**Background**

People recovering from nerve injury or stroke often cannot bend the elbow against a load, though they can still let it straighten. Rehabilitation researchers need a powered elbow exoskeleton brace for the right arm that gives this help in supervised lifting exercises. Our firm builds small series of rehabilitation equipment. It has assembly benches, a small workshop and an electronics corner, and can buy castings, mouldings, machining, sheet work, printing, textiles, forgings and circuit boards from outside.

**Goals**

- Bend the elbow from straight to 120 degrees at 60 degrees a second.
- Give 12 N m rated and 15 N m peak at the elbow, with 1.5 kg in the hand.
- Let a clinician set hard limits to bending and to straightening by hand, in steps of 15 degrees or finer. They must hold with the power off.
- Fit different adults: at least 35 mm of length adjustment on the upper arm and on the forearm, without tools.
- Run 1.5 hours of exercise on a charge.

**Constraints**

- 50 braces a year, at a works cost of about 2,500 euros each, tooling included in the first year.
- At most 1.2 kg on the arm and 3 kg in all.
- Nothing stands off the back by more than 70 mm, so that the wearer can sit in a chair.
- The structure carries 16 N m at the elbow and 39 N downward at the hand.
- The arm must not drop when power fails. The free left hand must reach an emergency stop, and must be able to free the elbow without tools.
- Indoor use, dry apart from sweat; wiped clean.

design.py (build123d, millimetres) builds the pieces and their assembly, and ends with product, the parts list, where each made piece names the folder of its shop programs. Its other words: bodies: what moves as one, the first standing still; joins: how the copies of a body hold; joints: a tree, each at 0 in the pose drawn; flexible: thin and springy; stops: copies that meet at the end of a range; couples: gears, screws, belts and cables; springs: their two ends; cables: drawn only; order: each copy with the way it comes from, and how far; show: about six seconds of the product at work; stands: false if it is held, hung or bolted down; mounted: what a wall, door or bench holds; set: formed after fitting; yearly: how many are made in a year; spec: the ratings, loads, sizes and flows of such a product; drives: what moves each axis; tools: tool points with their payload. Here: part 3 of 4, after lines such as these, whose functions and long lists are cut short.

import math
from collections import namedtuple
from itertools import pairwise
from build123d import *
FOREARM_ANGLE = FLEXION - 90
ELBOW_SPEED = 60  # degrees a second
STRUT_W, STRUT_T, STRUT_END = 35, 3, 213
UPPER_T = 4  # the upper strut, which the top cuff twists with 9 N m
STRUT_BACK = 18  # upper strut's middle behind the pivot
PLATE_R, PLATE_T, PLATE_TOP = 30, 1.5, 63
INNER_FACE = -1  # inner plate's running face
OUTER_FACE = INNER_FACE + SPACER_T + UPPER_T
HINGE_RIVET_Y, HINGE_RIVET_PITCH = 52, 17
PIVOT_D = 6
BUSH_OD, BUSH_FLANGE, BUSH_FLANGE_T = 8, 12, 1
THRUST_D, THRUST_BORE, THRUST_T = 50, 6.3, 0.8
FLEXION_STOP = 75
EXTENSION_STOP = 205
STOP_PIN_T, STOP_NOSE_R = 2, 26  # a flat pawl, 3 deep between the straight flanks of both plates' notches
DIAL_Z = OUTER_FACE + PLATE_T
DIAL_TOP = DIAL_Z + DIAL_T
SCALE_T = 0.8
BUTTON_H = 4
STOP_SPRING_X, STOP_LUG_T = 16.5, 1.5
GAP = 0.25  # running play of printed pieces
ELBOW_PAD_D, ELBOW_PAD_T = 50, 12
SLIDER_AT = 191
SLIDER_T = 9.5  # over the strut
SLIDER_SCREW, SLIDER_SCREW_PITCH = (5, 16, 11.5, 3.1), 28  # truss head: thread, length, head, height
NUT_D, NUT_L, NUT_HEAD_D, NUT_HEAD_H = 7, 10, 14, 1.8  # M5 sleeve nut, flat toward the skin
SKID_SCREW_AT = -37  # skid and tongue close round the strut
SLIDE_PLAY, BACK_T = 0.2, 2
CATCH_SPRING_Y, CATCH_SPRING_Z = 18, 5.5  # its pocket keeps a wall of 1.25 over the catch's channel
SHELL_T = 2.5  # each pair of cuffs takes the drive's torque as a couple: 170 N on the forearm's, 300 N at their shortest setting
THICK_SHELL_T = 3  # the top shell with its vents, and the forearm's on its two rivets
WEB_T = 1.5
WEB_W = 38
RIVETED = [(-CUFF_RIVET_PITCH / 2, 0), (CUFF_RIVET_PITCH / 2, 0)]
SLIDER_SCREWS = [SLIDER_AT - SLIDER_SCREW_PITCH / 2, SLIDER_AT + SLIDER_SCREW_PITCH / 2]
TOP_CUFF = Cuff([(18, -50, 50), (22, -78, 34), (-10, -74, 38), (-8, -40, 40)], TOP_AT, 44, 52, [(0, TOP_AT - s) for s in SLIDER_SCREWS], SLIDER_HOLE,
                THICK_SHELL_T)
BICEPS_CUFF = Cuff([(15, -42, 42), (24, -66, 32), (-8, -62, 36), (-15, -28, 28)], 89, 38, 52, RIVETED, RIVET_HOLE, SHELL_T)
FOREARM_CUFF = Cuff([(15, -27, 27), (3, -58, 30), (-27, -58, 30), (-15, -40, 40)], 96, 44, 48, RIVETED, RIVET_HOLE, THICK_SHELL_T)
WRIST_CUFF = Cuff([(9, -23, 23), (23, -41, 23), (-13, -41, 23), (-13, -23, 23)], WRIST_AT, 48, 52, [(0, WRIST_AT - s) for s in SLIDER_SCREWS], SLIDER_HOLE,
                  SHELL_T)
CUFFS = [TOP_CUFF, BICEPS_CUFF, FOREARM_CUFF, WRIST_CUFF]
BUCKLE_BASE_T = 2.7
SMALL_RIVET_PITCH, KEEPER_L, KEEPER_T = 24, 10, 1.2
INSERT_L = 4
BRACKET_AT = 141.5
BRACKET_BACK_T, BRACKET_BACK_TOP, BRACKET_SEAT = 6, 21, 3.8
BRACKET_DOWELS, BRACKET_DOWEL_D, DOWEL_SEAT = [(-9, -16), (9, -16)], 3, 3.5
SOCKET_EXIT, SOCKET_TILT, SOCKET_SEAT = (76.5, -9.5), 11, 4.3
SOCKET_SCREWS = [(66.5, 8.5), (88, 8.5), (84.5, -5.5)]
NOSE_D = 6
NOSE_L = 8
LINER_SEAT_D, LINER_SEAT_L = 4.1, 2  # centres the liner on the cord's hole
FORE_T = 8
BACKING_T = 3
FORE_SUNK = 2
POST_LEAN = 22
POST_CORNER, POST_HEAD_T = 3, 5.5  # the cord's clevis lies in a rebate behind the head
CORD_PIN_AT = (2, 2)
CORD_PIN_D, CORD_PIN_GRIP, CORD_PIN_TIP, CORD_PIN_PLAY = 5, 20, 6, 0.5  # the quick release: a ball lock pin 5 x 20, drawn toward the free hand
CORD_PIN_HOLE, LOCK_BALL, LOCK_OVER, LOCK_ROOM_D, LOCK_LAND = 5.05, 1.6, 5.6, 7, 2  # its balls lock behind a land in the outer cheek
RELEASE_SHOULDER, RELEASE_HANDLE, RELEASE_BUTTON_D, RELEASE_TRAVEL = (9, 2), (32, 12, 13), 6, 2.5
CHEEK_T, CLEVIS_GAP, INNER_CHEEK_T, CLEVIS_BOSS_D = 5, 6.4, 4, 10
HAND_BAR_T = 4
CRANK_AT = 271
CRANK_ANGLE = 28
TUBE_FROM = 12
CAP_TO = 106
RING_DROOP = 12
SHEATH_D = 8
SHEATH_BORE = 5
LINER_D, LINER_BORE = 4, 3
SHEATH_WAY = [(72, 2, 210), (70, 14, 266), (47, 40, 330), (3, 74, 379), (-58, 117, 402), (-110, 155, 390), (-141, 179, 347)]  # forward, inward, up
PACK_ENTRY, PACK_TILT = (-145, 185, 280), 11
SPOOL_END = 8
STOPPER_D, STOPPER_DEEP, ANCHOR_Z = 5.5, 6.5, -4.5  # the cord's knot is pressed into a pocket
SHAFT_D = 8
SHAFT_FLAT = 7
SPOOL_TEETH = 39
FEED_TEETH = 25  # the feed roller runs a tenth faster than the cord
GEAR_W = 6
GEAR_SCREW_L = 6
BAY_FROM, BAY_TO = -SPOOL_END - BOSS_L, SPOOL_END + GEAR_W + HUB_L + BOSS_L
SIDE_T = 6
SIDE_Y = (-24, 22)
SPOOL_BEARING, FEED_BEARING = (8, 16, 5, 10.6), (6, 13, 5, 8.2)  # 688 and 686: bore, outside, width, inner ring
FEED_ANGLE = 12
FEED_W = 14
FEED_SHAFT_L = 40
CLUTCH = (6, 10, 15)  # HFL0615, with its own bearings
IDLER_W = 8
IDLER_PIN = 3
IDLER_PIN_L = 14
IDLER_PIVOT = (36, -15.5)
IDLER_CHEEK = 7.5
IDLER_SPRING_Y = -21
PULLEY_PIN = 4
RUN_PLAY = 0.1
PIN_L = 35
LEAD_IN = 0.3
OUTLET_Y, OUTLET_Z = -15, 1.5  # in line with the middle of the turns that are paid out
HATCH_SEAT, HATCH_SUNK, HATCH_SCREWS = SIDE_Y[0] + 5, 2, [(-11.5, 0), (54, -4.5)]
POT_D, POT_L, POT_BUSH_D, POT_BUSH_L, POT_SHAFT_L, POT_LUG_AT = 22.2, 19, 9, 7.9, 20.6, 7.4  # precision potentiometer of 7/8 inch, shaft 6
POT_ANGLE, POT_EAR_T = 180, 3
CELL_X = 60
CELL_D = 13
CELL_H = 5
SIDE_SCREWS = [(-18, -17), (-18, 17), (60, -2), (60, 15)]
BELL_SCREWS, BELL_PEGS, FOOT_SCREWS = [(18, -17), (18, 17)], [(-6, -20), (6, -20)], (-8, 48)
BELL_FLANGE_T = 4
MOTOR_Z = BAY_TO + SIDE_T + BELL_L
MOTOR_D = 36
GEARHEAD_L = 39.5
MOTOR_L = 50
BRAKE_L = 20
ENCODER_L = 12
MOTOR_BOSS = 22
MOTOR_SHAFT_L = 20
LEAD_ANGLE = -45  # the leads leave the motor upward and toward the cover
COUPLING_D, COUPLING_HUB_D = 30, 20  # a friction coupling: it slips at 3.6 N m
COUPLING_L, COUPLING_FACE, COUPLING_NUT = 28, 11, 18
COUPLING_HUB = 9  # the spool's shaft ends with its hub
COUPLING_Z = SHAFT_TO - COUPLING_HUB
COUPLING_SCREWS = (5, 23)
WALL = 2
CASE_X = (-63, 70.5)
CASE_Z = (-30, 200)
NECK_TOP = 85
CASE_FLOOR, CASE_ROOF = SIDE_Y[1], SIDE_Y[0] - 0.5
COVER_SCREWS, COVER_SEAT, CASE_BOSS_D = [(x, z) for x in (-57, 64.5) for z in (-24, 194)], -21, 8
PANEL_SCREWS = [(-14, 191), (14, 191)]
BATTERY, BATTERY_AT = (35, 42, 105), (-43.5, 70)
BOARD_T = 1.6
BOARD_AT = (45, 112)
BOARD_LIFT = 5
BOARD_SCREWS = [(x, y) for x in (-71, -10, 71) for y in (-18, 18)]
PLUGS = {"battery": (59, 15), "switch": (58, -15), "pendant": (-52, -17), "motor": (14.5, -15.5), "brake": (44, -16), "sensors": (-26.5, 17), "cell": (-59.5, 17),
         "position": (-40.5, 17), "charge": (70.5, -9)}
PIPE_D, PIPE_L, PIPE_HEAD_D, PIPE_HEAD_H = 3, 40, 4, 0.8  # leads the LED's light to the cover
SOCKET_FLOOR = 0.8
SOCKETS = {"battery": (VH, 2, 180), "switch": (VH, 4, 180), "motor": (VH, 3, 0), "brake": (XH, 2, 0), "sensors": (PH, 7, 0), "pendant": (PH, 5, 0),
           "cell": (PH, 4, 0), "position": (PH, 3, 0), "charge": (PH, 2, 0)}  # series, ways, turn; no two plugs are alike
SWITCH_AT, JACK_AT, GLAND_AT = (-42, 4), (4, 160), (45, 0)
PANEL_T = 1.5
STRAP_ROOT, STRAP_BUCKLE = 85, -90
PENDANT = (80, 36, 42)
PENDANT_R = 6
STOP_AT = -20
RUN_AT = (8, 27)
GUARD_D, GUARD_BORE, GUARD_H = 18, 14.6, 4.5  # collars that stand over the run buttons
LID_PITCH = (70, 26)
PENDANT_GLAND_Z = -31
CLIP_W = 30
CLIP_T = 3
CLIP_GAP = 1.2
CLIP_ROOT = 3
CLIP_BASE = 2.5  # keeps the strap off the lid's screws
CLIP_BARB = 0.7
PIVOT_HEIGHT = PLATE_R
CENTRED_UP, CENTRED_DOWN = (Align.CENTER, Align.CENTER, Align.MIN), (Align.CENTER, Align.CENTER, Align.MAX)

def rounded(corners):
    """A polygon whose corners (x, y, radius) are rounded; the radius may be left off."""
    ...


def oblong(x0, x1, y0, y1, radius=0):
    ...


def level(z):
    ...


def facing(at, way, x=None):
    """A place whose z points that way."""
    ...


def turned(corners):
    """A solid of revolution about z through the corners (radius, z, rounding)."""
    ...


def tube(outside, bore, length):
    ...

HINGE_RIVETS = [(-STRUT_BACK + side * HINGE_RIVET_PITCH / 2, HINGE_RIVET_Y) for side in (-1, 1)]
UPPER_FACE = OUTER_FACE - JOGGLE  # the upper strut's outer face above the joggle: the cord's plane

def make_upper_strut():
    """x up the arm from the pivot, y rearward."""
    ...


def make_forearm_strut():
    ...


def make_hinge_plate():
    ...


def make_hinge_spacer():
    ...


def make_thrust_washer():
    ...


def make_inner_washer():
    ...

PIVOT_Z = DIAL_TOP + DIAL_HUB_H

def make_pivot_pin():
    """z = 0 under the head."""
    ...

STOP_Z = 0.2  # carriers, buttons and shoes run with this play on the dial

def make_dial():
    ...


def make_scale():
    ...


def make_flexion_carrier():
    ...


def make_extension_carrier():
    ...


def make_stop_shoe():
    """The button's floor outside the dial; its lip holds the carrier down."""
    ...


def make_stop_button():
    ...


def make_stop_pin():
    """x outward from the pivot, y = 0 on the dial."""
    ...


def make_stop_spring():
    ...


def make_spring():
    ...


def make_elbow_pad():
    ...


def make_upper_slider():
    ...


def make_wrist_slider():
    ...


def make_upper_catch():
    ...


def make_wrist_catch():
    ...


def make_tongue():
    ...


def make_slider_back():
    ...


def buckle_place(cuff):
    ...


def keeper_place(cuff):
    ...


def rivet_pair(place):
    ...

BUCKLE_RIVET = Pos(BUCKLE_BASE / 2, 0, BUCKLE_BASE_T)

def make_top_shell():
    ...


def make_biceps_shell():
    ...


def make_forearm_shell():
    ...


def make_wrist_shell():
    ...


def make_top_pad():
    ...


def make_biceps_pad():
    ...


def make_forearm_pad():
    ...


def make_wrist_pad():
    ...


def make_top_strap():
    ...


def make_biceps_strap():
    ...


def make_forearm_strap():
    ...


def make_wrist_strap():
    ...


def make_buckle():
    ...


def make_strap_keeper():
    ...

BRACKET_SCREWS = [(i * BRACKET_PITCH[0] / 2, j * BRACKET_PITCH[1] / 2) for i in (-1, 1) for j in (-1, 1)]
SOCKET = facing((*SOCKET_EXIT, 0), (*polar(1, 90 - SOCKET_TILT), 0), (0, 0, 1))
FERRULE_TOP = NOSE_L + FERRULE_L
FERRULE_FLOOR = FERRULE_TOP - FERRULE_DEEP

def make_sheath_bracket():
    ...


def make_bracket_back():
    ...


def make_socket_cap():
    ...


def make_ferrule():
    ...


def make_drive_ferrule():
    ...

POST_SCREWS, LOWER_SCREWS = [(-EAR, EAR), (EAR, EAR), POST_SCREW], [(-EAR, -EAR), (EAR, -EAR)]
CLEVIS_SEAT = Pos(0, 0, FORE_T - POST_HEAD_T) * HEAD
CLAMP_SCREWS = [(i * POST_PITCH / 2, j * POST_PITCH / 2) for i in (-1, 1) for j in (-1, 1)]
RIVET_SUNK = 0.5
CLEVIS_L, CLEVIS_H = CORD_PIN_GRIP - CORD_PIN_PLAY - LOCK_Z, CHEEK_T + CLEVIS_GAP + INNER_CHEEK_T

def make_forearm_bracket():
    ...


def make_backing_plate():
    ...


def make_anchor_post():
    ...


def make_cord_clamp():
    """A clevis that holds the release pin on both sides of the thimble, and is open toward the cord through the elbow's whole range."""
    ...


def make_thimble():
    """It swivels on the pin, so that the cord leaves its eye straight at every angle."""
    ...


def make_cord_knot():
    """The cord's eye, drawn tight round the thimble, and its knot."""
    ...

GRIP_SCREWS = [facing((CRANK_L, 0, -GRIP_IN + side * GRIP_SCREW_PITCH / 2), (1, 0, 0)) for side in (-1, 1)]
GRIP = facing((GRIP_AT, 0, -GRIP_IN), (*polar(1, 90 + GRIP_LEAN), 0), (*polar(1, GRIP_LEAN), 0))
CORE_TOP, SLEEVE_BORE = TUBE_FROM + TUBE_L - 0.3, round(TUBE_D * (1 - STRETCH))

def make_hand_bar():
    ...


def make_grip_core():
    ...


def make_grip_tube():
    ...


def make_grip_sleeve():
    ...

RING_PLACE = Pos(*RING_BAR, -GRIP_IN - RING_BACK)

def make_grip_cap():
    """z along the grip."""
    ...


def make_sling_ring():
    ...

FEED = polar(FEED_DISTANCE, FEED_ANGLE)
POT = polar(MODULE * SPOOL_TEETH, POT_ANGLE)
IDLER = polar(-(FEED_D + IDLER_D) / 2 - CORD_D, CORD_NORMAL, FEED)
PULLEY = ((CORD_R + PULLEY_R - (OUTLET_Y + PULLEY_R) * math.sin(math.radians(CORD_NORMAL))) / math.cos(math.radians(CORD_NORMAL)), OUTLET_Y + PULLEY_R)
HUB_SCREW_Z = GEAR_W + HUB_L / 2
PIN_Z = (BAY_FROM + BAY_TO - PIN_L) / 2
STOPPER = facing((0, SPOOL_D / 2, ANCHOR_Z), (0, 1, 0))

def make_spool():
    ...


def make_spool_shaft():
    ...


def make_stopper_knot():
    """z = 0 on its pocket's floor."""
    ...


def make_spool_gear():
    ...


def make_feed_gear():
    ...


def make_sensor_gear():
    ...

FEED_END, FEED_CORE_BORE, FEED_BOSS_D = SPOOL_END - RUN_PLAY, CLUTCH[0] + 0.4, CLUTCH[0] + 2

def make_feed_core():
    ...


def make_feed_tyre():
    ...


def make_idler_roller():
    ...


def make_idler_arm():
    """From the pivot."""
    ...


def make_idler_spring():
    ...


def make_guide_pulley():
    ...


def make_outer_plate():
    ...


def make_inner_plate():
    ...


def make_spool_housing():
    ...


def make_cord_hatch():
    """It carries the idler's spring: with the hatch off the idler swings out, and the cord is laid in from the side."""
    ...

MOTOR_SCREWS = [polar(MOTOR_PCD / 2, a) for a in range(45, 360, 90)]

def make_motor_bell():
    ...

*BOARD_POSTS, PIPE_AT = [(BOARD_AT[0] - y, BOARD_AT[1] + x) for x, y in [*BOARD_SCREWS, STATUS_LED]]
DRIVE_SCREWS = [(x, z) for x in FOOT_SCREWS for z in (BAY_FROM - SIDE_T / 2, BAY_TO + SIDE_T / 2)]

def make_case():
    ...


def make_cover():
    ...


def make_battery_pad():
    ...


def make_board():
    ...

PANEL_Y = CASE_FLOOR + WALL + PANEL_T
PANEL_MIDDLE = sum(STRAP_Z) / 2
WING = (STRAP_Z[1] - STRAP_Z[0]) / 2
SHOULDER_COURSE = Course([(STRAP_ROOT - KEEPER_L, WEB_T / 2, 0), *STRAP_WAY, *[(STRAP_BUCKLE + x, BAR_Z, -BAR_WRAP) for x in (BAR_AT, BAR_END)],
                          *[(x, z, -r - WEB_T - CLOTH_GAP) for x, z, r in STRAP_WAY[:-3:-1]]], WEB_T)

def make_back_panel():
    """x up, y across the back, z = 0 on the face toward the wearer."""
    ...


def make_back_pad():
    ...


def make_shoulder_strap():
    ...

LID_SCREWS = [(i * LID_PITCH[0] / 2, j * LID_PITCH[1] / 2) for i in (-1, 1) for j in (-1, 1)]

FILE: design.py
def make_pendant():
    """z = 0 on the buttons' face."""
    length, width, depth = PENDANT
    with BuildPart() as box:
        with BuildSketch():
            RectangleRounded(length, width, PENDANT_R)
        extrude(amount=-depth)
        fillet(box.edges().group_by(Axis.Z)[-1], 1.5)
        with BuildSketch(level(-WALL)):
            RectangleRounded(length - 2 * WALL, width - 2 * WALL, PENDANT_R - WALL)
            with Locations(*LID_SCREWS):
                RectangleRounded(6.5, 6.5, 2, mode=Mode.SUBTRACT)
        extrude(amount=-depth, mode=Mode.SUBTRACT)
        with BuildSketch():
            with Locations(*[(x, 0) for x in RUN_AT]):
                Circle(GUARD_D / 2)
                Circle(GUARD_BORE / 2, mode=Mode.SUBTRACT)
        extrude(amount=GUARD_H)
        chamfer(box.edges().group_by(Axis.Z)[-1], 0.4)
        with Locations((STOP_AT, 0)):
            Hole(8.1, WALL + 1)
        with Locations(*[(x, 0) for x in RUN_AT]):
            Hole(6.1, WALL + 1)
        with Locations(facing((length / 2, 0, PENDANT_GLAND_Z), (1, 0, 0))):
            Hole(6.1, WALL + 1)
        with Locations(*[(x, y, -depth) for x, y in LID_SCREWS]):
            Cylinder(1.15, 10, align=CENTRED_UP, mode=Mode.SUBTRACT)
    return box.part


def make_pendant_lid():
    with BuildPart() as lid:
        with BuildSketch():
            RectangleRounded(*PENDANT[:2], PENDANT_R)
            with Locations(*LID_SCREWS):
                Circle(1.6, mode=Mode.SUBTRACT)
        extrude(amount=-WALL)
        fillet(lid.faces().sort_by(Axis.Z)[0].outer_wire().edges(), 1)
        with BuildSketch():
            RectangleRounded(LID_PITCH[0] - 8, PENDANT[1] - 2 * WALL - 2 * GAP, 1)
            Rectangle(LID_PITCH[0] - 11, PENDANT[1] - 2 * WALL - 3.5, mode=Mode.SUBTRACT)
        extrude(amount=1.2)
        with BuildSketch(Plane.YZ):
            base, edge, rim = -WALL - CLIP_BASE, WEB_W / 2 + 0.3, PENDANT[1] / 2 - WALL
            inner, outer = base - CLIP_GAP, base - CLIP_GAP - CLIP_T
            add(rounded([(-edge - CLIP_ROOT, -WALL / 2, 1.5), (-edge - CLIP_ROOT, outer, 1.5), (edge + 4, outer), (edge + 4, inner - 1), (edge + 0.8, inner + CLIP_BARB),
                         (edge, inner + CLIP_BARB), (edge, inner), (-edge, inner), (-edge, base), (rim, base, 1.5), (rim, -WALL / 2)]))
        extrude(amount=CLIP_W / 2, both=True)  # clip for the shoulder strap
    return lid.part


# ================================================================ bought parts
def screw(d, length, head, height, dome):
    """A socket screw with a dome, or with the cap of ISO 4762."""
    key = {2.5: 2, 3: 2 if dome else 2.5, 4: 2.5, 5: 3}[d]
    with BuildPart() as part:
        with BuildSketch(Plane.XZ):
            with BuildLine():
                Polyline((0.2 * head, height), (0, height), (0, -length), (0.38 * d, -length), (d / 2, 0.12 * d - length), (d / 2, 0), (head / 2, 0),
                         (head / 2, (0.15 if dome else 0.9) * height))
                if dome:
                    RadiusArc((head / 2, 0.15 * height), (0.2 * head, height), -0.55 * head)
                else:
                    Polyline((head / 2, 0.9 * height), (head / 2 - 0.1 * height, height), (0.2 * head, height))
            make_face()
        revolve(axis=Axis.Z)
        with BuildSketch(level(height)):
            RegularPolygon(key / 2, 6, major_radius=False)
        extrude(amount=-0.6 * height, mode=Mode.SUBTRACT)
    return part.part


def button_screw(d, length):
    return screw(d, length, {3: 5.7, 4: 7.6}[d], 0.55 * d, True)


def cap_screw(d, length):
    return screw(d, length, {2.5: 4.5, 3: 5.5}[d], d, False)


def set_screw(d, length):
    with BuildPart() as part:
        add(turned([(0, 0), (d / 2, 0), (d / 2, 0.12 * d - length), (0.38 * d, -length), (0, -length)]))
        with BuildSketch():
            RegularPolygon(d / 4, 6, major_radius=False)
        extrude(amount=-0.39 * length, mode=Mode.SUBTRACT)
    return part.part


def tapping_screw():
    with BuildPart() as part:
        add(turned([(0, 2.4), (1.8, 2.4), (2.75, 1.3), (2.75, 0), (1.45, 0), (1.45, -7.2), (0.3, -9.5), (0, -9.5)]))
        with BuildSketch(level(2.4)):
            Rectangle(2.8, 0.6)
            Rectangle(0.6, 2.8)
        extrude(amount=-1.3, mode=Mode.SUBTRACT)
    return part.part


def nut(d, flats, height, collar=0):
    with BuildPart() as part:
        with BuildSketch():
            RegularPolygon(flats / 2, 6, major_radius=False)
        extrude(amount=height)
        if collar:
            Cylinder(0.45 * flats, height + collar, align=CENTRED_UP)
        Hole(d / 2)
    return part.part


def insert(d, length):
    with BuildPart() as part:
        Cylinder(d / 2 + 0.5, length, align=CENTRED_DOWN)
        Hole(d / 2)
    return part.part


def dowel(d, length):
    with BuildPart() as part:
        Cylinder(d / 2, length, align=CENTRED_UP)
        chamfer(part.edges().filter_by(GeomType.CIRCLE), d / 10)
    return part.part


LOCK_LEVEL, LOCK_TRAVEL = -CORD_PIN_GRIP - LOCK_BALL / 2, (LOCK_OVER - CORD_PIN_D) / 2


def release_pin():
    """A ball lock pin; z = 0 under its shoulder."""
    shoulder, rim = RELEASE_SHOULDER
    with BuildPart() as part:
        Cylinder(CORD_PIN_D / 2, CORD_PIN_GRIP + CORD_PIN_TIP, align=CENTRED_DOWN)
        chamfer(part.edges().sort_by(Axis.Z)[0], 0.15 * CORD_PIN_D)
        Cylinder(shoulder / 2, rim, align=CENTRED_UP)
        Cylinder(CORD_PIN_D / 2, rim + RELEASE_HANDLE[2] / 2, align=CENTRED_UP)
        with Locations((0, 0, LOCK_LEVEL)):
            Cylinder(LOCK_BALL / 2 + 0.03, LOCK_OVER, rotation=(0, 90, 0), mode=Mode.SUBTRACT)
    return part.part


def lock_ball():
    with BuildPart() as part:
        Sphere(LOCK_BALL / 2)
    return part.part


RELEASE_TOP = RELEASE_SHOULDER[1] + RELEASE_HANDLE[2]


def release_handle():
    length, width, height = RELEASE_HANDLE
    with BuildPart() as part:
        with BuildSketch(level(RELEASE_TOP)):
            SlotOverall(length, width)
        extrude(amount=-height)
        fillet(part.faces().filter_by(Plane.XY).edges(), 1.5)
        with Locations((0, 0, RELEASE_TOP)):
            CounterBoreHole(CORD_PIN_D / 2, RELEASE_BUTTON_D / 2 + 0.15, RELEASE_TRAVEL + 2.2)
    return part.part


def release_button():
    top = RELEASE_TOP + RELEASE_TRAVEL + 1
    return turned([(0, top), (RELEASE_BUTTON_D / 2, top, 0.6), (RELEASE_BUTTON_D / 2, RELEASE_TOP - 2), (0, RELEASE_TOP - 2)])


def sleeve_nut():
    """z = 0 under its flat head."""
    with BuildPart() as part:
        Cylinder(NUT_HEAD_D / 2, NUT_HEAD_H, align=CENTRED_UP)
        fillet(part.edges().group_by(Axis.Z)[-1], 0.6 * NUT_HEAD_H)
        Cylinder(NUT_D / 2, NUT_L, align=CENTRED_DOWN)
        chamfer(part.edges().group_by(Axis.Z)[0], 0.3)
        Hole(SLIDER_SCREW[0] / 2)
        with BuildSketch(level(NUT_HEAD_H)):
            Rectangle(NUT_HEAD_D + 1, 1.2)
        extrude(amount=-1, mode=Mode.SUBTRACT)
    return part.part


def grooved_pin(d, length):
    head, height = 2.6, 1.8
    with BuildPart() as part:
        with BuildSketch(Plane.XZ):
            with BuildLine():
                TangentArc((0, height), (head, 0), tangent=(1, 0))
                Polyline((head, 0), (d / 2, 0), (d / 2, 0.3 * d - length), (0.38 * d, -length), (0, -length), (0, height))
            make_face()
        revolve(axis=Axis.Z)
        with PolarLocations(d / 2, 3):
            Box(0.2 * d, 0.2 * d, length, rotation=(0, 0, 45), align=CENTRED_DOWN, mode=Mode.SUBTRACT)
    return part.part


def rivet(d, grip):
    """A semi-tubular rivet as set; z = 0 under its oval head."""
    head, height, curl = 0.9 * d + (d > 4) * 0.5, 0.35 * d, 0.2 * d
    with BuildPart() as part:
        with BuildSketch(Plane.XZ):
            with BuildLine():
                Polyline((0, height), (0, 0.3 * d - grip), (0.35 * d, 0.15 * d - grip), (0.35 * d, -grip - curl), (0.65 * d, -grip - curl),
                         (0.75 * d, -grip - curl / 2), (0.75 * d, -grip), (d / 2, -grip), (d / 2, 0), (head, 0), (head, height / 5))
                TangentArc((0, height), (head, height / 5), tangent=(1, 0))
            make_face()
        revolve(axis=Axis.Z)
    return part.part


def pivot_bush():
    return turned([(PIVOT_D / 2, BUSH_FLANGE_T), (BUSH_FLANGE / 2, BUSH_FLANGE_T), (BUSH_FLANGE / 2, 0), (BUSH_OD / 2, 0), (BUSH_OD / 2, 0.5 - STRUT_T),
                   (BUSH_OD / 2 - 0.3, -STRUT_T), (PIVOT_D / 2, -STRUT_T)])


def inner_ring(bearing):
    return tube(bearing[3], bearing[0], bearing[2])


def outer_ring(bearing):
    return tube(bearing[1], bearing[3] + 0.4, bearing[2])


def gearhead():
    """z = 0 on the flange; the shaft points to +z."""
    with BuildPart() as part:
        Cylinder(MOTOR_D / 2, GEARHEAD_L, align=CENTRED_DOWN)
        chamfer(part.edges().filter_by(GeomType.CIRCLE), 0.4)
        Cylinder(MOTOR_BOSS / 2, 2.5, align=CENTRED_UP)
        with Locations(*MOTOR_SCREWS):
            Cylinder(1.5, 7, align=CENTRED_DOWN, mode=Mode.SUBTRACT)
        Cylinder(SHAFT_D / 2 + 0.1, 14, mode=Mode.SUBTRACT)
    return part.part


def output_shaft():
    with BuildPart() as part:
        with Locations((0, 0, -7)):
            Cylinder(SHAFT_D / 2, MOTOR_SHAFT_L + 7, align=CENTRED_UP)
        chamfer(part.edges().group_by(Axis.Z)[-1], 0.4)
        with Locations((SHAFT_FLAT, 0, MOTOR_SHAFT_L)):
            Box(SHAFT_D, SHAFT_D, 15, align=CENTRED_DOWN, mode=Mode.SUBTRACT)
    return part.part


def can(d, length):
    """Motor, brake or encoder, with the boss that its lead leaves by."""
    with BuildPart() as part:
        Cylinder(d / 2, length, align=CENTRED_DOWN)
        chamfer(part.edges().filter_by(GeomType.CIRCLE), 0.6)
        with Locations(Rot(0, 0, -LEAD_ANGLE) * Pos(0, -d / 2, 6 - length)):
            Box(8, 2, 7)
    return part.part


def coupling():
    """The gearmotor's half, with the linings, their disc springs and the nut that sets them."""
    rim, hub, bore, floor = COUPLING_D / 2, COUPLING_HUB_D / 2, SHAFT_D / 2, MOTOR_Z - MOTOR_SHAFT_L - COUPLING_Z - 0.5
    with BuildPart() as part:
        add(turned([(0, COUPLING_FACE), (rim, COUPLING_FACE), (rim, COUPLING_FACE + 2), (rim - 1, COUPLING_FACE + 2), (rim - 1, COUPLING_NUT - 3), (rim, COUPLING_NUT - 3),
                    (rim, COUPLING_NUT, 0.5), (hub, COUPLING_NUT), (hub, COUPLING_L, 0.5), (bore, COUPLING_L), (bore, floor), (0, floor)]))
        with Locations(facing((0, 0, COUPLING_SCREWS[1]), (1, 0, 0))):
            Cylinder(2, hub, align=CENTRED_UP, mode=Mode.SUBTRACT)
    return part.part


def coupling_hub():
    """The spool's half."""
    rim, hub, bore, floor = COUPLING_D / 2, COUPLING_HUB_D / 2, SHAFT_D / 2, COUPLING_HUB + 0.5
    with BuildPart() as part:
        add(turned([(bore, 0), (hub, 0, 0.5), (hub, COUPLING_HUB - 1), (rim, COUPLING_HUB - 1, 0.5), (rim, COUPLING_FACE), (0, COUPLING_FACE), (0, floor), (bore, floor)]))
        with Locations(facing((0, 0, COUPLING_SCREWS[0]), (1, 0, 0))):
            Cylinder(2, hub, align=CENTRED_UP, mode=Mode.SUBTRACT)
    return part.part


def potentiometer():
    """z = 0 on its mounting face; the tags point to -y."""
    with BuildPart() as part:
        Cylinder(POT_D / 2, POT_L, align=CENTRED_DOWN)
        chamfer(part.edges().filter_by(GeomType.CIRCLE), 0.5)
        Cylinder(POT_BUSH_D / 2, POT_BUSH_L, align=CENTRED_UP)
        with Locations((POT_LUG_AT, 0)):
            Cylinder(0.8, 1.4, align=CENTRED_UP)
        with Locations(*[(0, -POT_D / 2, -POT_L * k / 4) for k in (1, 2, 3)]):
            Box(2.2, 7, 0.5)
        Cylinder(FEED_BEARING[0] / 2 + 0.05, 2 * POT_BUSH_L, mode=Mode.SUBTRACT)
    return part.part


def battery():
    with BuildPart() as part:
        Box(*BATTERY)
        fillet(part.edges(), 2)
    return part.part


def plug(series, ways):
    """Its contacts lie off the middle, so it goes in one way only."""
    half = (ways - 1) * series.pitch / 2 + series.end
    with BuildPart() as part:
        with BuildSketch():
            add(oblong(-half, half, series.back, series.front))
        extrude(amount=series.height)
        with BuildSketch(level(series.height)):
            add(oblong(-half - 0.8, half + 0.8, series.back - 0.5, series.front))
        extrude(amount=-1)
        with GridLocations(series.pitch, 0, ways, 1):
            Hole(0.35)
    return part.part


def gland():
    with BuildPart() as part:
        add(turned([(2.5, -8), (6, -8), (6, 5.5), (8.4, 5.5), (8.4, 16.5), (6, 22), (2.5, 22)]))
        with BuildSketch():
            RegularPolygon(7.5, 6, major_radius=False)
            Circle(3, mode=Mode.SUBTRACT)
        extrude(amount=3.5)
    return part.part

def light_pipe():
    return turned([(0, PIPE_HEAD_H), (PIPE_HEAD_D / 2, PIPE_HEAD_H, 0.6), (PIPE_HEAD_D / 2, 0), (PIPE_D / 2, 0), (PIPE_D / 2, -PIPE_L, LEAD_IN), (0, -PIPE_L)])


def jack():
    return turned([(0, -13), (3.25, -13), (3.25, -8), (4, -8), (4, 0), (5, 0), (5, 2), (2.85, 2), (2.85, -7), (1, -7), (1, 0), (0, 0)])


def switch_body():
    with BuildPart() as part:
        add(turned([(0, 2), (11.5, 2, 1), (11.5, 0), (9.85, 0), (9.85, -14), (0, -14)]))
        with BuildSketch(Plane.XZ):
            for side in (-1, 1):
                add(rounded([(side * 9, -WALL), (side * 10.4, -WALL), (side * 9.6, -13), (side * 9, -13)]))
        extrude(amount=2, both=True)  # sprung wings
        Sphere(8.5, mode=Mode.SUBTRACT)
        with Locations((0, -3.5, -14), (0, 3.5, -14)):
            Box(4.8, 0.8, 8, align=CENTRED_DOWN)
    return part.part


def switch_rocker():
    with BuildPart() as part:
        Sphere(8.3)
        with Locations(Rot(10, 0, 0)):
            Box(20, 20, 7, mode=Mode.INTERSECT)
    return part.part


def stop_body():
    return turned([(6.7, 5), (10, 5, 1.2), (10, 0), (8, 0), (8, -9.5), (0, -9.5), (0, 0.2), (6.7, 0.2)])


def stop_head():
    return turned([(0, 27), (15, 27, 7), (15, 13, 1.5), (6.55, 13), (6.55, 4.2), (0, 4.2)])


def stop_nut():
    with BuildPart() as part:
        with Locations((0, 0, -WALL)):
            Cylinder(10, 4, align=CENTRED_DOWN)
        with PolarLocations(10, 12):
            Hole(1)
        Hole(8)
    return part.part


def stop_contacts():
    with BuildPart() as part:
        with Locations((0, 0, -9.5)):
            Box(20, 20, 6, align=CENTRED_DOWN)
            with GridLocations(8.8, 0, 2, 1):
                Box(8.5, 17.8, 18.5, align=CENTRED_DOWN)
            with GridLocations(8.8, 13.3, 2, 2):
                Box(2.8, 0.5, 24.5, align=CENTRED_DOWN)
    return part.part


def run_body():
    with BuildPart() as part:
        add(turned([(4.6, 1.5), (6.2, 1.5), (7, 0.7), (7, 0), (6, 0), (6, -12), (5, -12), (5, -18), (0, -18), (0, -2.5), (4.6, -2.5)]))
        with Locations((0, -2.5, -18), (0, 2.5, -18)):
            Box(2.2, 0.5, 5, align=CENTRED_DOWN)
    return part.part


def run_nut():
    with BuildPart() as part:
        with BuildSketch(level(-WALL)):
            RegularPolygon(7, 6, major_radius=False)
            Circle(6.04, mode=Mode.SUBTRACT)
        extrude(amount=-3)
    return part.part


def run_button():
    return turned([(0, 3.5), (4.5, 3.5, 0.3), (4.5, -1), (0, -1)])


# ================================================================ places
ARM = Pos(0, 0, PIVOT_HEIGHT) * Rot(90, 0, 0)
UPPER = ARM * Pos(-STRUT_BACK, 0, 0) * Rot(0, 0, 90)
FORE = ARM * Rot(0, 0, FOREARM_ANGLE)
TURNED_OVER = Rot(180, 0, 0)
STOPS = [ARM * Rot(0, 0, a) * Pos(0, 0, DIAL_TOP) for a in (FLEXION_STOP, EXTENSION_STOP)]
SLIDERS = [UPPER * Pos(SLIDER_AT, 0, UPPER_FACE), FORE * Pos(SLIDER_AT, 0, STRUT_T)]
BACKS = [place * Pos(0, 0, -t - SLIDE_PLAY) for place, t in zip(SLIDERS, (UPPER_T, STRUT_T))]
SLIDER_SEAT = -SLIDE_PLAY - BACK_T
SCREWED = [place * Pos(x - SLIDER_AT, 0, 0) for place in SLIDERS for x in SLIDER_SCREWS]
CATCH_SPRINGS = [place * facing((0, side * CATCH_SPRING_Y, CATCH_SPRING_Z), (0, -side, 0)) for place, side in zip(SLIDERS, (1, -1))]
STOP_SPRINGS = [place * facing((STOP_SPRING_X, 0, STOP_Z + BUTTON_H / 2), (1, 0, 0)) for place in STOPS]
CUFF_PLACES = [
    UPPER * Pos(TOP_CUFF.at, 0, UPPER_FACE - UPPER_T + SLIDER_SEAT) * Rot(0, 0, 90),
    UPPER * Pos(BICEPS_CUFF.at, 0, UPPER_FACE - UPPER_T) * Rot(0, 0, 90),
    FORE * Pos(FOREARM_CUFF.at, 0, -BACKING_T) * Rot(0, 0, -90),
    FORE * Pos(WRIST_CUFF.at, 0, SLIDER_SEAT) * Rot(0, 0, 90),
]
BRACKET = ARM * Pos(-STRUT_BACK, BRACKET_AT, UPPER_FACE)
FORE_BRACKET = FORE * Pos(FOREARM_CUFF.at, 0, STRUT_T)
CLAMP = FORE_BRACKET * CLEVIS_SEAT
KNOT = CLAMP * Pos(*CORD_PIN_AT, -CHEEK_T - CLEVIS_GAP / 2)
RELEASE = CLAMP * Pos(*CORD_PIN_AT, -CLEVIS_L) * Rot(0, 0, POST_LEAN) * TURNED_OVER  # its handle lies along the forearm
LOCK_BALLS = [RELEASE * facing((side * (LOCK_OVER - LOCK_BALL) / 2, 0, LOCK_LEVEL), (-side, 0, 0)) for side in (-1, 1)]  # they sink in while the button is pressed
CRANK = FORE * Pos(CRANK_AT, 0, 0) * Rot(0, 0, -CRANK_ANGLE)
HANDLE = CRANK * GRIP

PACK_UP = (-math.sin(math.radians(PACK_TILT)), 0, math.cos(math.radians(PACK_TILT)))
PACK = Pos(0, 0, PIVOT_HEIGHT) * facing(PACK_ENTRY, (0, 1, 0), PACK_UP) * Pos(-NECK_TOP, -OUTLET_Y, -OUTLET_Z)
FLAT_ANGLE = -90  # flats and set screws face the cover
SPOOL = PACK * Rot(0, 0, FLAT_ANGLE)
FEEDER, SENSOR = [PACK * Pos(*at) * Rot(0, 0, angle + 180 - 180 / teeth + (angle - FLAT_ANGLE) * SPOOL_TEETH / teeth)
                  for at, angle, teeth in ((FEED, FEED_ANGLE, FEED_TEETH), (POT, POT_ANGLE, SPOOL_TEETH))]
GEARS = [SPOOL * Pos(0, 0, SPOOL_END), FEEDER * Pos(0, 0, SPOOL_END), SENSOR * Pos(0, 0, SPOOL_END + GEAR_W) * TURNED_OVER]
GEAR_SEATS = [SHAFT_FLAT - SHAFT_D / 2, FEED_BEARING[0] / 2, FEED_BEARING[0] / 2]
POT_PLACE = PACK * Pos(*POT, BAY_FROM)
MOTOR = SPOOL * Pos(0, 0, MOTOR_Z) * TURNED_OVER
BELL = PACK * Pos(0, 0, BAY_TO + SIDE_T)
FERRULES = [BRACKET * SOCKET, PACK * facing((CELL_X + CELL_H - NOSE_L, OUTLET_Y, OUTLET_Z), (1, 0, 0))]
BEARING_LEVELS = [BAY_FROM - SPOOL_BEARING[2], BAY_TO]
IDLER_SPRING = PACK * facing((IDLER[0], IDLER_SPRING_Y, 0), (0, 1, 0))
CARD = PACK * facing((BOARD_AT[0], CASE_FLOOR - BOARD_LIFT, BOARD_AT[1]), (0, -1, 0), (0, 0, 1))
PLUG_PLACES = {name: CARD * Pos(*PLUGS[name], BOARD_T + SOCKET_FLOOR) * Rot(0, 0, turn) for name, (_, _, turn) in SOCKETS.items()}
CELLS = PACK * Pos(BATTERY_AT[0], CASE_FLOOR - BATTERY[1] / 2, BATTERY_AT[1])
SWITCH = PACK * Pos(*SWITCH_AT, CASE_Z[1] + WALL)
JACK = PACK * facing((CASE_X[0] - WALL, *JACK_AT), (-1, 0, 0))
PANEL = PACK * facing((0, PANEL_Y, PANEL_MIDDLE), (0, 1, 0), (1, 0, 0))
SHOULDERS_AT = [PANEL * Pos(0, side * WING, 0) for side in (1, -1)]
CHEST = 4  # the left strap's run down the ribs carries the pendant on its outside: the buttons face forward and down, toward the left hand and away from the arm
CLIPPED = SHOULDERS_AT[1] * SHOULDER_COURSE.place(SHOULDER_COURSE.along(CHEST, 0.5), -WEB_T / 2)
REMOTE = CLIPPED * Rot(0, 180, 0) * Pos(0, 0, PENDANT[2] + WALL + CLIP_BASE)
GLANDS = [PACK * Pos(*GLAND_AT, CASE_Z[1] + WALL), REMOTE * facing((PENDANT[0] / 2, 0, PENDANT_GLAND_Z), (1, 0, 0), (0, 1, 0))]
RUNS = [REMOTE * Pos(x, 0, 0) for x in RUN_AT]
BUCKLES = [place * buckle_place(cuff) for place, cuff in zip(CUFF_PLACES, CUFFS)] + [place * Pos(STRAP_BUCKLE, 0, 0) for place in SHOULDERS_AT]
KEEPERS = [place * keeper_place(cuff) for place, cuff in zip(CUFF_PLACES, CUFFS)] + [place * Pos(STRAP_ROOT, 0, WEB_T) for place in SHOULDERS_AT]


def point(place, x=0, y=0, z=0):
    return tuple((place * Pos(x, y, z)).position)


def way(place, x=0, y=0, z=1):
    return tuple(((place * Pos(x, y, z)).position - place.position).normalized())


def in_pack(places, y, toward):
    return [PACK * facing((x, y, z), (0, toward, 0)) for x, z in places]


def sheath_line(floor=FERRULE_FLOOR):
    top = FERRULE_TOP + 5
    first, last = FERRULES
    with BuildLine() as line:
        Line(point(first, z=floor), point(first, z=top))
        Spline(point(first, z=top), *[(x, y, z + PIVOT_HEIGHT) for x, y, z in SHEATH_WAY], point(last, z=top), tangents=[way(first), way(last, z=-1)],
               tangent_scalars=[1, 1])
        Line(point(last, z=top), point(last, z=floor))
    return line.wire()


def hose(outside, bore, floor):
    path = sheath_line(floor)
    with BuildPart() as part:
        with BuildSketch(Plane(FERRULES[0] * Pos(0, 0, floor))):
            Circle(outside / 2)
            Circle(bore / 2, mode=Mode.SUBTRACT)
        sweep(path=path)
    return part.part


if __name__ == "__main__":
    plate, spring, buckle, keeper = make_hinge_plate(), make_spring(), make_buckle(), make_strap_keeper()
    stop_button, stop_pin, stop_spring, stop_shoe = make_stop_button(), make_stop_pin(), make_stop_spring(), make_stop_shoe()
    shoulder_strap = make_shoulder_strap()
    m3_insert, m4_insert = insert(3, INSERT_L), insert(4, 6)
    small_rivet, long_rivet, longest_rivet = [rivet(3, BUCKLE_BASE_T + t) for t in (PANEL_T, SHELL_T, THICK_SHELL_T)]
    m3 = {length: button_screw(3, length) for length in (6, 8, 10, 12, 14)}
    m3_cap = {length: cap_screw(3, length) for length in (10, 12)}
    assembly = Compound(children=[
        UPPER * make_upper_strut(),  # Upper strut-1
        FORE * make_forearm_strut(),  # Forearm strut-1
        *[ARM * Pos(0, 0, z) * plate for z in (INNER_FACE - PLATE_T, OUTER_FACE)],  # Hinge plate
        ARM * Pos(-STRUT_BACK, HINGE_RIVET_Y, INNER_FACE) * make_hinge_spacer(),  # Hinge spacer-1
        *[ARM * Pos(x, y, DIAL_Z) * rivet(5, DIAL_Z - INNER_FACE + PLATE_T) for x, y in HINGE_RIVETS],  # Hinge rivet
        FORE * TURNED_OVER * pivot_bush(),  # Pivot bush-1
        ARM * Pos(0, 0, OUTER_FACE - THRUST_T) * make_thrust_washer(),  # Thrust washer-1
        ARM * Pos(0, 0, INNER_FACE) * make_inner_washer(),  # Inner washer-1
        ARM * Pos(0, 0, PIVOT_Z) * make_pivot_pin(),  # Pivot pin-1
        ARM * Pos(0, 0, INNER_FACE - PLATE_T) * TURNED_OVER * tube(9, 4.3, 0.8),  # Pivot washer-1
        ARM * Pos(0, 0, INNER_FACE - PLATE_T - 0.8) * TURNED_OVER * nut(4, 7, 3.2, 1.8),  # Pivot nut-1
        ARM * Pos(0, 0, INNER_FACE - PLATE_T - ELBOW_PAD_T) * make_elbow_pad(),  # Elbow pad-1
        ARM * Pos(0, 0, DIAL_Z) * make_dial(),  # Dial-1
        ARM * Pos(0, 0, DIAL_TOP - SCALE_T) * make_scale(),  # Scale-1
        STOPS[0] * make_flexion_carrier(),  # Flexion carrier-1
        STOPS[1] * make_extension_carrier(),  # Extension carrier-1
        *[place * stop_shoe for place in STOPS],  # Stop shoe
        *[place * stop_button for place in STOPS],  # Stop button
        *[place * Pos(0, STOP_PIN_T / 2, 0) * Rot(90, 0, 0) * stop_pin for place in STOPS],  # Stop pin
        *[place * stop_spring for place in STOP_SPRINGS],  # Stop spring
        *[place * spring for place in CATCH_SPRINGS],  # Spring
        SLIDERS[0] * make_upper_slider(),  # Upper slider-1
        SLIDERS[0] * make_upper_catch(),  # Upper catch-1
        BACKS[0] * make_tongue(),  # Tongue-1
        BACKS[0] * Pos(SKID_SCREW_AT, 0, 0) * TURNED_OVER * m3_insert,  # Skid insert-1
        BACKS[0] * Pos(SKID_SCREW_AT, 0, -BACK_T) * TURNED_OVER * m3[6],  # Skid screw-1
        SLIDERS[1] * make_wrist_slider(),  # Wrist slider-1
        SLIDERS[1] * make_wrist_catch(),  # Wrist catch-1
        BACKS[1] * make_slider_back(),  # Slider back-1
        *[place * Pos(0, 0, SLIDER_T) * screw(*SLIDER_SCREW, True) for place in SCREWED],  # Slider screw
        *[CUFF_PLACES[k] * Pos(*at, -CUFFS[k].thickness) * TURNED_OVER * sleeve_nut() for k in (0, 3) for at in CUFFS[k].holes],  # Slider nut
        CUFF_PLACES[0] * make_top_shell(),  # Top shell-1
        CUFF_PLACES[0] * make_top_pad(),  # Top pad-1
        CUFF_PLACES[0] * make_top_strap(),  # Top strap-1
        CUFF_PLACES[1] * make_biceps_shell(),  # Biceps shell-1
        CUFF_PLACES[1] * make_biceps_pad(),  # Biceps pad-1
        CUFF_PLACES[1] * make_biceps_strap(),  # Biceps strap-1
        CUFF_PLACES[2] * make_forearm_shell(),  # Forearm shell-1
        CUFF_PLACES[2] * make_forearm_pad(),  # Forearm pad-1
        CUFF_PLACES[2] * make_forearm_strap(),  # Forearm strap-1
        CUFF_PLACES[3] * make_wrist_shell(),  # Wrist shell-1
        CUFF_PLACES[3] * make_wrist_pad(),  # Wrist pad-1
        CUFF_PLACES[3] * make_wrist_strap(),  # Wrist strap-1
        *[place * buckle for place in BUCKLES],  # Buckle
        *[place * keeper for place in KEEPERS],  # Strap keeper
        *[at * longest_rivet for place in BUCKLES[0:4:2] for at in rivet_pair(place * BUCKLE_RIVET)],  # Longest buckle rivet
        *[at * longest_rivet for place in KEEPERS[0:4:2] for at in rivet_pair(place * Pos(0, 0, KEEPER_T))],  # Longest strap rivet
        *[at * long_rivet for place in BUCKLES[1:4:2] for at in rivet_pair(place * BUCKLE_RIVET)],  # Long buckle rivet
        *[at * long_rivet for place in KEEPERS[1:4:2] for at in rivet_pair(place * Pos(0, 0, KEEPER_T))],  # Long strap rivet
        *[at * small_rivet for place in BUCKLES[4:] for at in rivet_pair(place * BUCKLE_RIVET)],  # Buckle rivet
        *[at * small_rivet for place in KEEPERS[4:] for at in rivet_pair(place * Pos(0, 0, KEEPER_T))],  # Strap rivet
        *[CUFF_PLACES[1] * Pos(x, y, UPPER_T) * rivet(5, UPPER_T + SHELL_T) for x, y in RIVETED],  # Cuff rivet
        BRACKET * make_sheath_bracket(),  # Sheath bracket-1
        BRACKET * Pos(0, 0, -UPPER_T) * make_bracket_back(),  # Bracket back-1
        *[BRACKET * Pos(x, y, DOWEL_SEAT) * grooved_pin(BRACKET_DOWEL_D, 6) for x, y in BRACKET_DOWELS],  # Bracket dowel
        *[BRACKET * Pos(x, y, -UPPER_T) * m3_insert for x, y in BRACKET_SCREWS],  # Bracket insert
        *[BRACKET * Pos(x, y, BRACKET_SEAT) * m3_cap[12] for x, y in BRACKET_SCREWS],  # Bracket screw
        BRACKET * make_socket_cap(),  # Socket cap-1
        *[BRACKET * Pos(x, y, 0) * insert(2.5, INSERT_L) for x, y in SOCKET_SCREWS],  # Socket insert
        *[BRACKET * Pos(x, y, SOCKET_SEAT) * cap_screw(2.5, 10) for x, y in SOCKET_SCREWS],  # Socket screw
        FERRULES[0] * make_ferrule(),  # Ferrule-1
        FERRULES[1] * make_drive_ferrule(),  # Drive ferrule-1
        hose(SHEATH_D, SHEATH_BORE, FERRULE_FLOOR),  # Sheath-1
        hose(LINER_D, LINER_BORE, FERRULE_FLOOR - LINER_SEAT_L),  # Liner-1
        FORE_BRACKET * make_forearm_bracket(),  # Forearm bracket-1
        FORE_BRACKET * make_anchor_post(),  # Anchor post-1
        FORE_BRACKET * Pos(0, 0, -STRUT_T - BACKING_T) * make_backing_plate(),  # Backing plate-1
        *[FORE_BRACKET * Pos(0, y, FORE_T - RIVET_SUNK) * rivet(5, FORE_T - RIVET_SUNK + STRUT_T + BACKING_T + THICK_SHELL_T) for y, _ in RIVETED],  # Bracket rivet
        *[FORE_BRACKET * Pos(x, y, FORE_T) * m3[14] for x, y in POST_SCREWS],  # Post screw
        *[FORE_BRACKET * Pos(x, y, FORE_T - FORE_SUNK) * m3[12] for x, y in LOWER_SCREWS],  # Lower screw
        CLAMP * make_cord_clamp(),  # Cord clamp-1
        *[CLAMP * Pos(x, y, POST_HEAD_T) * m3[10] for x, y in CLAMP_SCREWS],  # Clamp screw
        RELEASE * release_pin(),  # Cord pin-1
        RELEASE * release_handle(),  # Release handle-1
        RELEASE * release_button(),  # Release button-1
        *[place * lock_ball() for place in LOCK_BALLS],  # Lock ball
        KNOT * make_thimble(),  # Thimble-1
        KNOT * make_cord_knot(),  # Cord knot-1
        CRANK * make_hand_bar(),  # Hand bar-1
        CRANK * make_grip_core(),  # Grip core-1
        HANDLE * Pos(0, 0, TUBE_FROM) * make_grip_tube(),  # Grip tube-1
        HANDLE * Pos(0, 0, TUBE_FROM) * make_grip_sleeve(),  # Grip sleeve-1
        HANDLE * make_grip_cap(),  # Grip cap-1
        *[place * m4_insert for place in [*[CRANK * at * Pos(0, 0, -HAND_BAR_T) for at in GRIP_SCREWS], HANDLE * Pos(0, 0, CORE_TOP)]],  # Grip insert
        *[place * button_screw(4, 10) for place in [*[CRANK * at for at in GRIP_SCREWS], HANDLE * Pos(0, 0, CAP_TO)]],  # Grip screw
        CRANK * RING_PLACE * Rot(90 + RING_DROOP, 0, 0) * make_sling_ring(),  # Sling ring-1
        PACK * Pos(0, 0, BAY_FROM) * make_outer_plate(),  # Outer plate-1
        PACK * Pos(0, 0, BAY_TO) * make_inner_plate(),  # Inner plate-1
        PACK * make_spool_housing(),  # Spool housing-1
        *[PACK * facing((x, y, z), (0, 0, side)) * m3_insert for z, side in ((BAY_FROM, -1), (BAY_TO, 1)) for x, y in SIDE_SCREWS],  # Housing insert
        PACK * make_cord_hatch(),  # Cord hatch-1
        *[place * m3_insert for place in in_pack(HATCH_SCREWS, HATCH_SEAT, -1)],  # Hatch insert
        *[place * m3[8] for place in in_pack(HATCH_SCREWS, SIDE_Y[0] + HATCH_SUNK, -1)],  # Hatch screw
        *[PACK * Pos(x, y, BAY_FROM - SIDE_T) * TURNED_OVER * m3[10] for x, y in SIDE_SCREWS],  # Plate screw
        *[BELL * Pos(x, y, 0) * m3[10] for x, y in SIDE_SCREWS[2:]],  # Plate screw
        *[BELL * Pos(x, y, BELL_FLANGE_T) * m3[10] for x, y in BELL_SCREWS],  # Plate screw
        *[BELL * Pos(x, y, BELL_FLANGE_T) * m3[14] for x, y in SIDE_SCREWS[:2]],  # Bell screw
        *[PACK * Pos(0, 0, z) * outer_ring(SPOOL_BEARING) for z in BEARING_LEVELS],  # Spool bearing outer
        *[PACK * Pos(0, 0, z) * inner_ring(SPOOL_BEARING) for z in BEARING_LEVELS],  # Spool bearing inner
        *[PACK * Pos(*FEED, z) * outer_ring(FEED_BEARING) for z in BEARING_LEVELS],  # Feed bearing outer
        *[PACK * Pos(*FEED, z) * inner_ring(FEED_BEARING) for z in BEARING_LEVELS],  # Feed bearing inner
        SPOOL * make_spool_shaft(),  # Spool shaft-1
        SPOOL * make_spool(),  # Spool-1
        SPOOL * facing((SHAFT_FLAT - SHAFT_D / 2 + 8, 0, 0), (1, 0, 0)) * set_screw(5, 8),  # Spool screw-1
        SPOOL * STOPPER * Pos(0, 0, -STOPPER_DEEP) * make_stopper_knot(),  # Stopper knot-1
        GEARS[0] * make_spool_gear(),  # Spool gear-1
        GEARS[1] * make_feed_gear(),  # Feed gear-1
        GEARS[2] * make_sensor_gear(),  # Sensor gear-1
        *[place * facing((seat + GEAR_SCREW_L, 0, HUB_SCREW_Z), (1, 0, 0)) * set_screw(3, GEAR_SCREW_L) for place, seat in zip(GEARS, GEAR_SEATS)],  # Gear screw
        POT_PLACE * potentiometer(),  # Potentiometer-1
        POT_PLACE * Pos(0, 0, -POT_BUSH_L) * dowel(FEED_BEARING[0], POT_BUSH_L + POT_SHAFT_L),  # Potentiometer shaft-1
        POT_PLACE * Pos(0, 0, POT_EAR_T) * nut(POT_BUSH_D, 14, 2.4),  # Potentiometer nut-1
        FEEDER * Pos(0, 0, (BAY_FROM + BAY_TO - FEED_SHAFT_L) / 2) * dowel(CLUTCH[0], FEED_SHAFT_L),  # Feed shaft-1
        FEEDER * Pos(0, 0, FEED_END - CLUTCH[2]) * tube(CLUTCH[1], CLUTCH[0] + RUN_PLAY / 2, CLUTCH[2]),  # Feed clutch-1
        FEEDER * make_feed_core(),  # Feed core-1
        FEEDER * Pos(0, 0, -FEED_W / 2) * make_feed_tyre(),  # Feed tyre-1
        PACK * Pos(*IDLER_PIVOT) * make_idler_arm(),  # Idler arm-1
        PACK * Pos(*IDLER_PIVOT, PIN_Z) * dowel(IDLER_PIN, PIN_L),  # Arm pin-1
        PACK * Pos(*IDLER, -IDLER_W / 2) * make_idler_roller(),  # Idler roller-1
        PACK * Pos(*IDLER, -IDLER_CHEEK) * dowel(IDLER_PIN, IDLER_PIN_L),  # Idler pin-1
        IDLER_SPRING * make_idler_spring(),  # Idler spring-1
        PACK * Pos(*PULLEY) * make_guide_pulley(),  # Guide pulley-1
        PACK * Pos(*PULLEY, PIN_Z) * dowel(PULLEY_PIN, PIN_L),  # Pulley pin-1
        FERRULES[1] * Pos(0, 0, NOSE_L - CELL_H) * tube(CELL_D, NOSE_D + 0.2, CELL_H),  # Load cell-1
        BELL * make_motor_bell(),  # Motor bell-1
        MOTOR * gearhead(),  # Gearhead-1
        MOTOR * output_shaft(),  # Output shaft-1
        MOTOR * Pos(0, 0, -GEARHEAD_L) * can(MOTOR_D, MOTOR_L),  # Motor-1
        MOTOR * Pos(0, 0, -GEARHEAD_L - MOTOR_L) * can(MOTOR_D - 4, BRAKE_L),  # Brake-1
        MOTOR * Pos(0, 0, -GEARHEAD_L - MOTOR_L - BRAKE_L) * can(MOTOR_D - 6, ENCODER_L),  # Encoder-1
        *[MOTOR * Pos(x, y, BELL_FLANGE_T) * m3_cap[10] for x, y in MOTOR_SCREWS],  # Motor screw
        SPOOL * Pos(0, 0, COUPLING_Z) * coupling(),  # Coupling-1
        SPOOL * Pos(0, 0, COUPLING_Z) * coupling_hub(),  # Coupling hub-1
        *[SPOOL * facing((SHAFT_FLAT - SHAFT_D / 2 + 6, 0, COUPLING_Z + z), (1, 0, 0)) * set_screw(4, 6) for z in COUPLING_SCREWS],  # Coupling screw
        PACK * make_case(),  # Case-1
        PACK * make_cover(),  # Cover-1
        in_pack([PIPE_AT], CASE_ROOF - WALL, -1)[0] * light_pipe(),  # Light pipe-1
        *[place * m3_insert for place in in_pack(COVER_SCREWS, OUTLET_Y, -1) + in_pack(BOARD_POSTS, CASE_FLOOR - BOARD_LIFT, -1) + in_pack(PANEL_SCREWS, CASE_FLOOR + WALL, 1)],  # Case insert
        *[place * m3_cap[10] for place in in_pack(COVER_SCREWS, COVER_SEAT, -1)],  # Cover screw
        CARD * make_board(),  # Board-1
        *[CARD * Pos(x, y, BOARD_T) * m3[6] for x, y in BOARD_SCREWS],  # Board screw
        PLUG_PLACES["battery"] * plug(*SOCKETS["battery"][:2]),  # Battery plug-1
        PLUG_PLACES["switch"] * plug(*SOCKETS["switch"][:2]),  # Switch plug-1
        PLUG_PLACES["motor"] * plug(*SOCKETS["motor"][:2]),  # Motor plug-1
        PLUG_PLACES["brake"] * plug(*SOCKETS["brake"][:2]),  # Brake plug-1
        PLUG_PLACES["sensors"] * plug(*SOCKETS["sensors"][:2]),  # Sensors plug-1
        PLUG_PLACES["pendant"] * plug(*SOCKETS["pendant"][:2]),  # Pendant plug-1
        PLUG_PLACES["cell"] * plug(*SOCKETS["cell"][:2]),  # Cell plug-1
        PLUG_PLACES["position"] * plug(*SOCKETS["position"][:2]),  # Position plug-1
        PLUG_PLACES["charge"] * plug(*SOCKETS["charge"][:2]),  # Charge plug-1
        CELLS * battery(),  # Battery-1
        PACK * facing((BATTERY_AT[0], CASE_ROOF, BATTERY_AT[1]), (0, 1, 0), (1, 0, 0)) * make_battery_pad(),  # Battery pad-1
        SWITCH * switch_body(),  # Main switch-1
        SWITCH * switch_rocker(),  # Rocker-1
        JACK * jack(),  # Charging socket-1
        JACK * Pos(0, 0, -WALL - 4) * nut(8, 13, 4),  # Charging nut-1
        *[place * gland() for place in GLANDS],  # Gland
        *[place * Pos(0, 0, -WALL - 2.8) * nut(12, 15, 2.8) for place in GLANDS],  # Gland nut
        PANEL * make_back_panel(),  # Back panel-1
        PANEL * make_back_pad(),  # Back pad-1
        *[place * m3[10] for place in in_pack(DRIVE_SCREWS, PANEL_Y, 1)],  # Drive screw
        *[place * m3[6] for place in in_pack(PANEL_SCREWS, PANEL_Y, 1)],  # Panel screw
        *[place * shoulder_strap for place in SHOULDERS_AT],  # Shoulder strap
        REMOTE * make_pendant(),  # Pendant-1
        REMOTE * Pos(0, 0, -PENDANT[2]) * make_pendant_lid(),  # Pendant lid-1
        *[REMOTE * Pos(x, y, -PENDANT[2] - WALL) * TURNED_OVER * tapping_screw() for x, y in LID_SCREWS],  # Lid screw
        REMOTE * Pos(STOP_AT, 0, 0) * stop_body(),  # Emergency stop body-1
        REMOTE * Pos(STOP_AT, 0, 0) * stop_head(),  # Emergency stop head-1
        REMOTE * Pos(STOP_AT, 0, 0) * stop_nut(),  # Emergency stop nut-1
        REMOTE * Pos(STOP_AT, 0, 0) * stop_contacts(),  # Emergency stop contacts-1
        *[place * run_body() for place in RUNS],  # Run switch
        *[place * run_button() for place in RUNS],  # Run button
        *[place * run_nut() for place in RUNS],  # Run nut
    ])


# ================================================================ product
def copies(name, last, first=1):
    return [f"{name}-{k}" for k in range(first, last + 1)]

def made(names, material, finish, **more):
    return {name: {"folder": name.lower().replace(" ", "_"), "material": material, "finish": finish, **more} for name in names.split(", ")}


def thread(d, start, end, male=False, pitch=None):
    return {"male": male, "d": d, "pitch": pitch or {3: 0.5, 4: 0.7, 5: 0.8}[d], "from": list(start), "to": list(end)}


def put(names, place=None, toward=(0, 0, 1), travel=40, **more):
    return {"put": [names] if isinstance(names, str) else names, **({"from": way(place, *toward), "travel": travel} if place else {}), **more}


def group(name, steps, place, toward=(0, 0, 1), travel=60):
    return [{"group": name, "steps": steps}, put("@" + name, place, toward, travel)]


def stations(body, place, *rows):
    """Cable points from rows of place and direction."""
    return [[body, point(place, *row[:3]), way(place, *row[3:])] for row in rows]


def into(socket):
    x, y = PLUGS[socket]
    return stations("upper arm", CARD, (x, y, 20, 0, 0, -1), (x, y, BOARD_T, 0, 0, -1))


def lead(d, finish, *through):
    return {"d": d, "finish": finish, "through": [station for part in through for station in part]}


def core(colour, contact, *tag):
    """One core of the pendant's cable, from a switch's tag to its own contact in the plug."""
    series, ways, _ = SOCKETS["pendant"]
    along = (contact - (ways + 1) / 2) * series.pitch
    return lead(1, f"{colour} rubber", stations("upper arm", REMOTE, *tag), PENDANT_WAY,
                stations("upper arm", PLUG_PLACES["pendant"], (along, 0, 17.5, *IN), (along, 0, series.height - 1, *IN)))


def hinge(name, on, moves, place, **more):
    return {"name": name, "type": "hinge", "on": on, "moves": moves, "at": point(place), "axis": way(place), **more}


def slide(name, on, moves, place, toward, span, **more):
    return {"name": name, "type": "slide", "on": on, "moves": moves, "at": point(place), "axis": way(place, *toward), "range": span, **more}


def sweep_to(elbow, start):
    """The elbow moves at its speed, and the thimble follows the cord."""
    return {"move": {"elbow": elbow, "thimble": SWIVEL[elbow]}, "seconds": round(abs(elbow - start) / ELBOW_SPEED, 2), "steady": True}


def rivets_of(k, *kinds):
    """The small rivets of buckle or strap k, as long as its shell or the back panel asks."""
    length, pair = [("longest ", 1), ("long ", 1), ("longest ", 2), ("long ", 2), ("", 1), ("", 2)][k - 1]
    return [copy for kind in kinds for copy in copies(f"{length}{kind} rivet".capitalize(), 2 * pair, 2 * pair - 1)]


def cuff_steps(name, k, nuts=()):
    cuff_at, buckle_at, keeper_at = CUFF_PLACES[k - 1], BUCKLES[k - 1], KEEPERS[k - 1]
    return [put(f"{name} shell-1"), put(f"Buckle-{k}", buckle_at), put(rivets_of(k, "Buckle"), buckle_at),
            put(f"{name} strap-1", in_place="threaded"),
            put(f"Strap keeper-{k}", keeper_at), put(rivets_of(k, "Strap"), keeper_at),
            *[put(nut_copy, cuff_at, IN, 15) for nut_copy in nuts], put(f"{name} pad-1", cuff_at, FORWARD, 60)]


def stop_steps(name, k):
    return [*group(f"{name.lower()} pin", [put(f"Stop button-{k}"), put(f"Stop pin-{k}", ARM, IN)], STOPS[k - 1], (1, 0, 0), 25),
            put(f"Stop spring-{k}", ARM), put(f"{name} carrier-1", ARM)]


def bearing_pair(k):
    return [put([f"{name} bearing outer-{k}", f"{name} bearing inner-{k}"], PACK, (0, 0, 3 - 2 * k)) for name in ("Spool", "Feed")]


IN, BACKWARD, FORWARD = (0, 0, -1), (0, -1, 0), (0, 1, 0)
NYLON, BLACK, RED, CUFF_GREY = "PA12", "#232425 plastic", "#7f2c25 plastic", "#30393a paint"
SHEET, HARD_SHEET = "aluminium 5052-H32", "aluminium 7075-T6"
GREY_ANODISED, BLACK_ANODISED = "#5b5e62 anodised aluminium", "#1f2122 anodised aluminium"
BRIGHT, DARK = {"finish": "stainless steel"}, {"finish": "blackened steel"}
GEARMOTOR = "brushless planetary gear motor 36 mm, 24 V 60 W, 51:1, 90 rpm, 3 N m, Hall sensors, spring brake of 20 mN m, encoder"
SLIP_COUPLING = "friction slip clutch coupling 30 x 28, bores 8 and 8, 1 to 5 N m, set to 3.6 N m"
BALL_LOCK_PIN = "quick-release pin 5 x 20 with two lock balls and a push button in its T handle, stainless, 10 kN in double shear"
STOP_SWITCH, RUN_SWITCH = "emergency stop button 16 mm, 30 mm head, twist release, 2 NC", "panel push button 12 mm, momentary, raised, 2 A"
POTENTIOMETER = "precision potentiometer 10k, 5 turns, wirewound, 22.2 x 19, shaft 6, bush M9x0.75"
MAIN_SWITCH = "round rocker switch, hole 20, on-off, 10 A 250 V"
CUFF_NAMES = ["Top", "Biceps", "Forearm", "Wrist"]
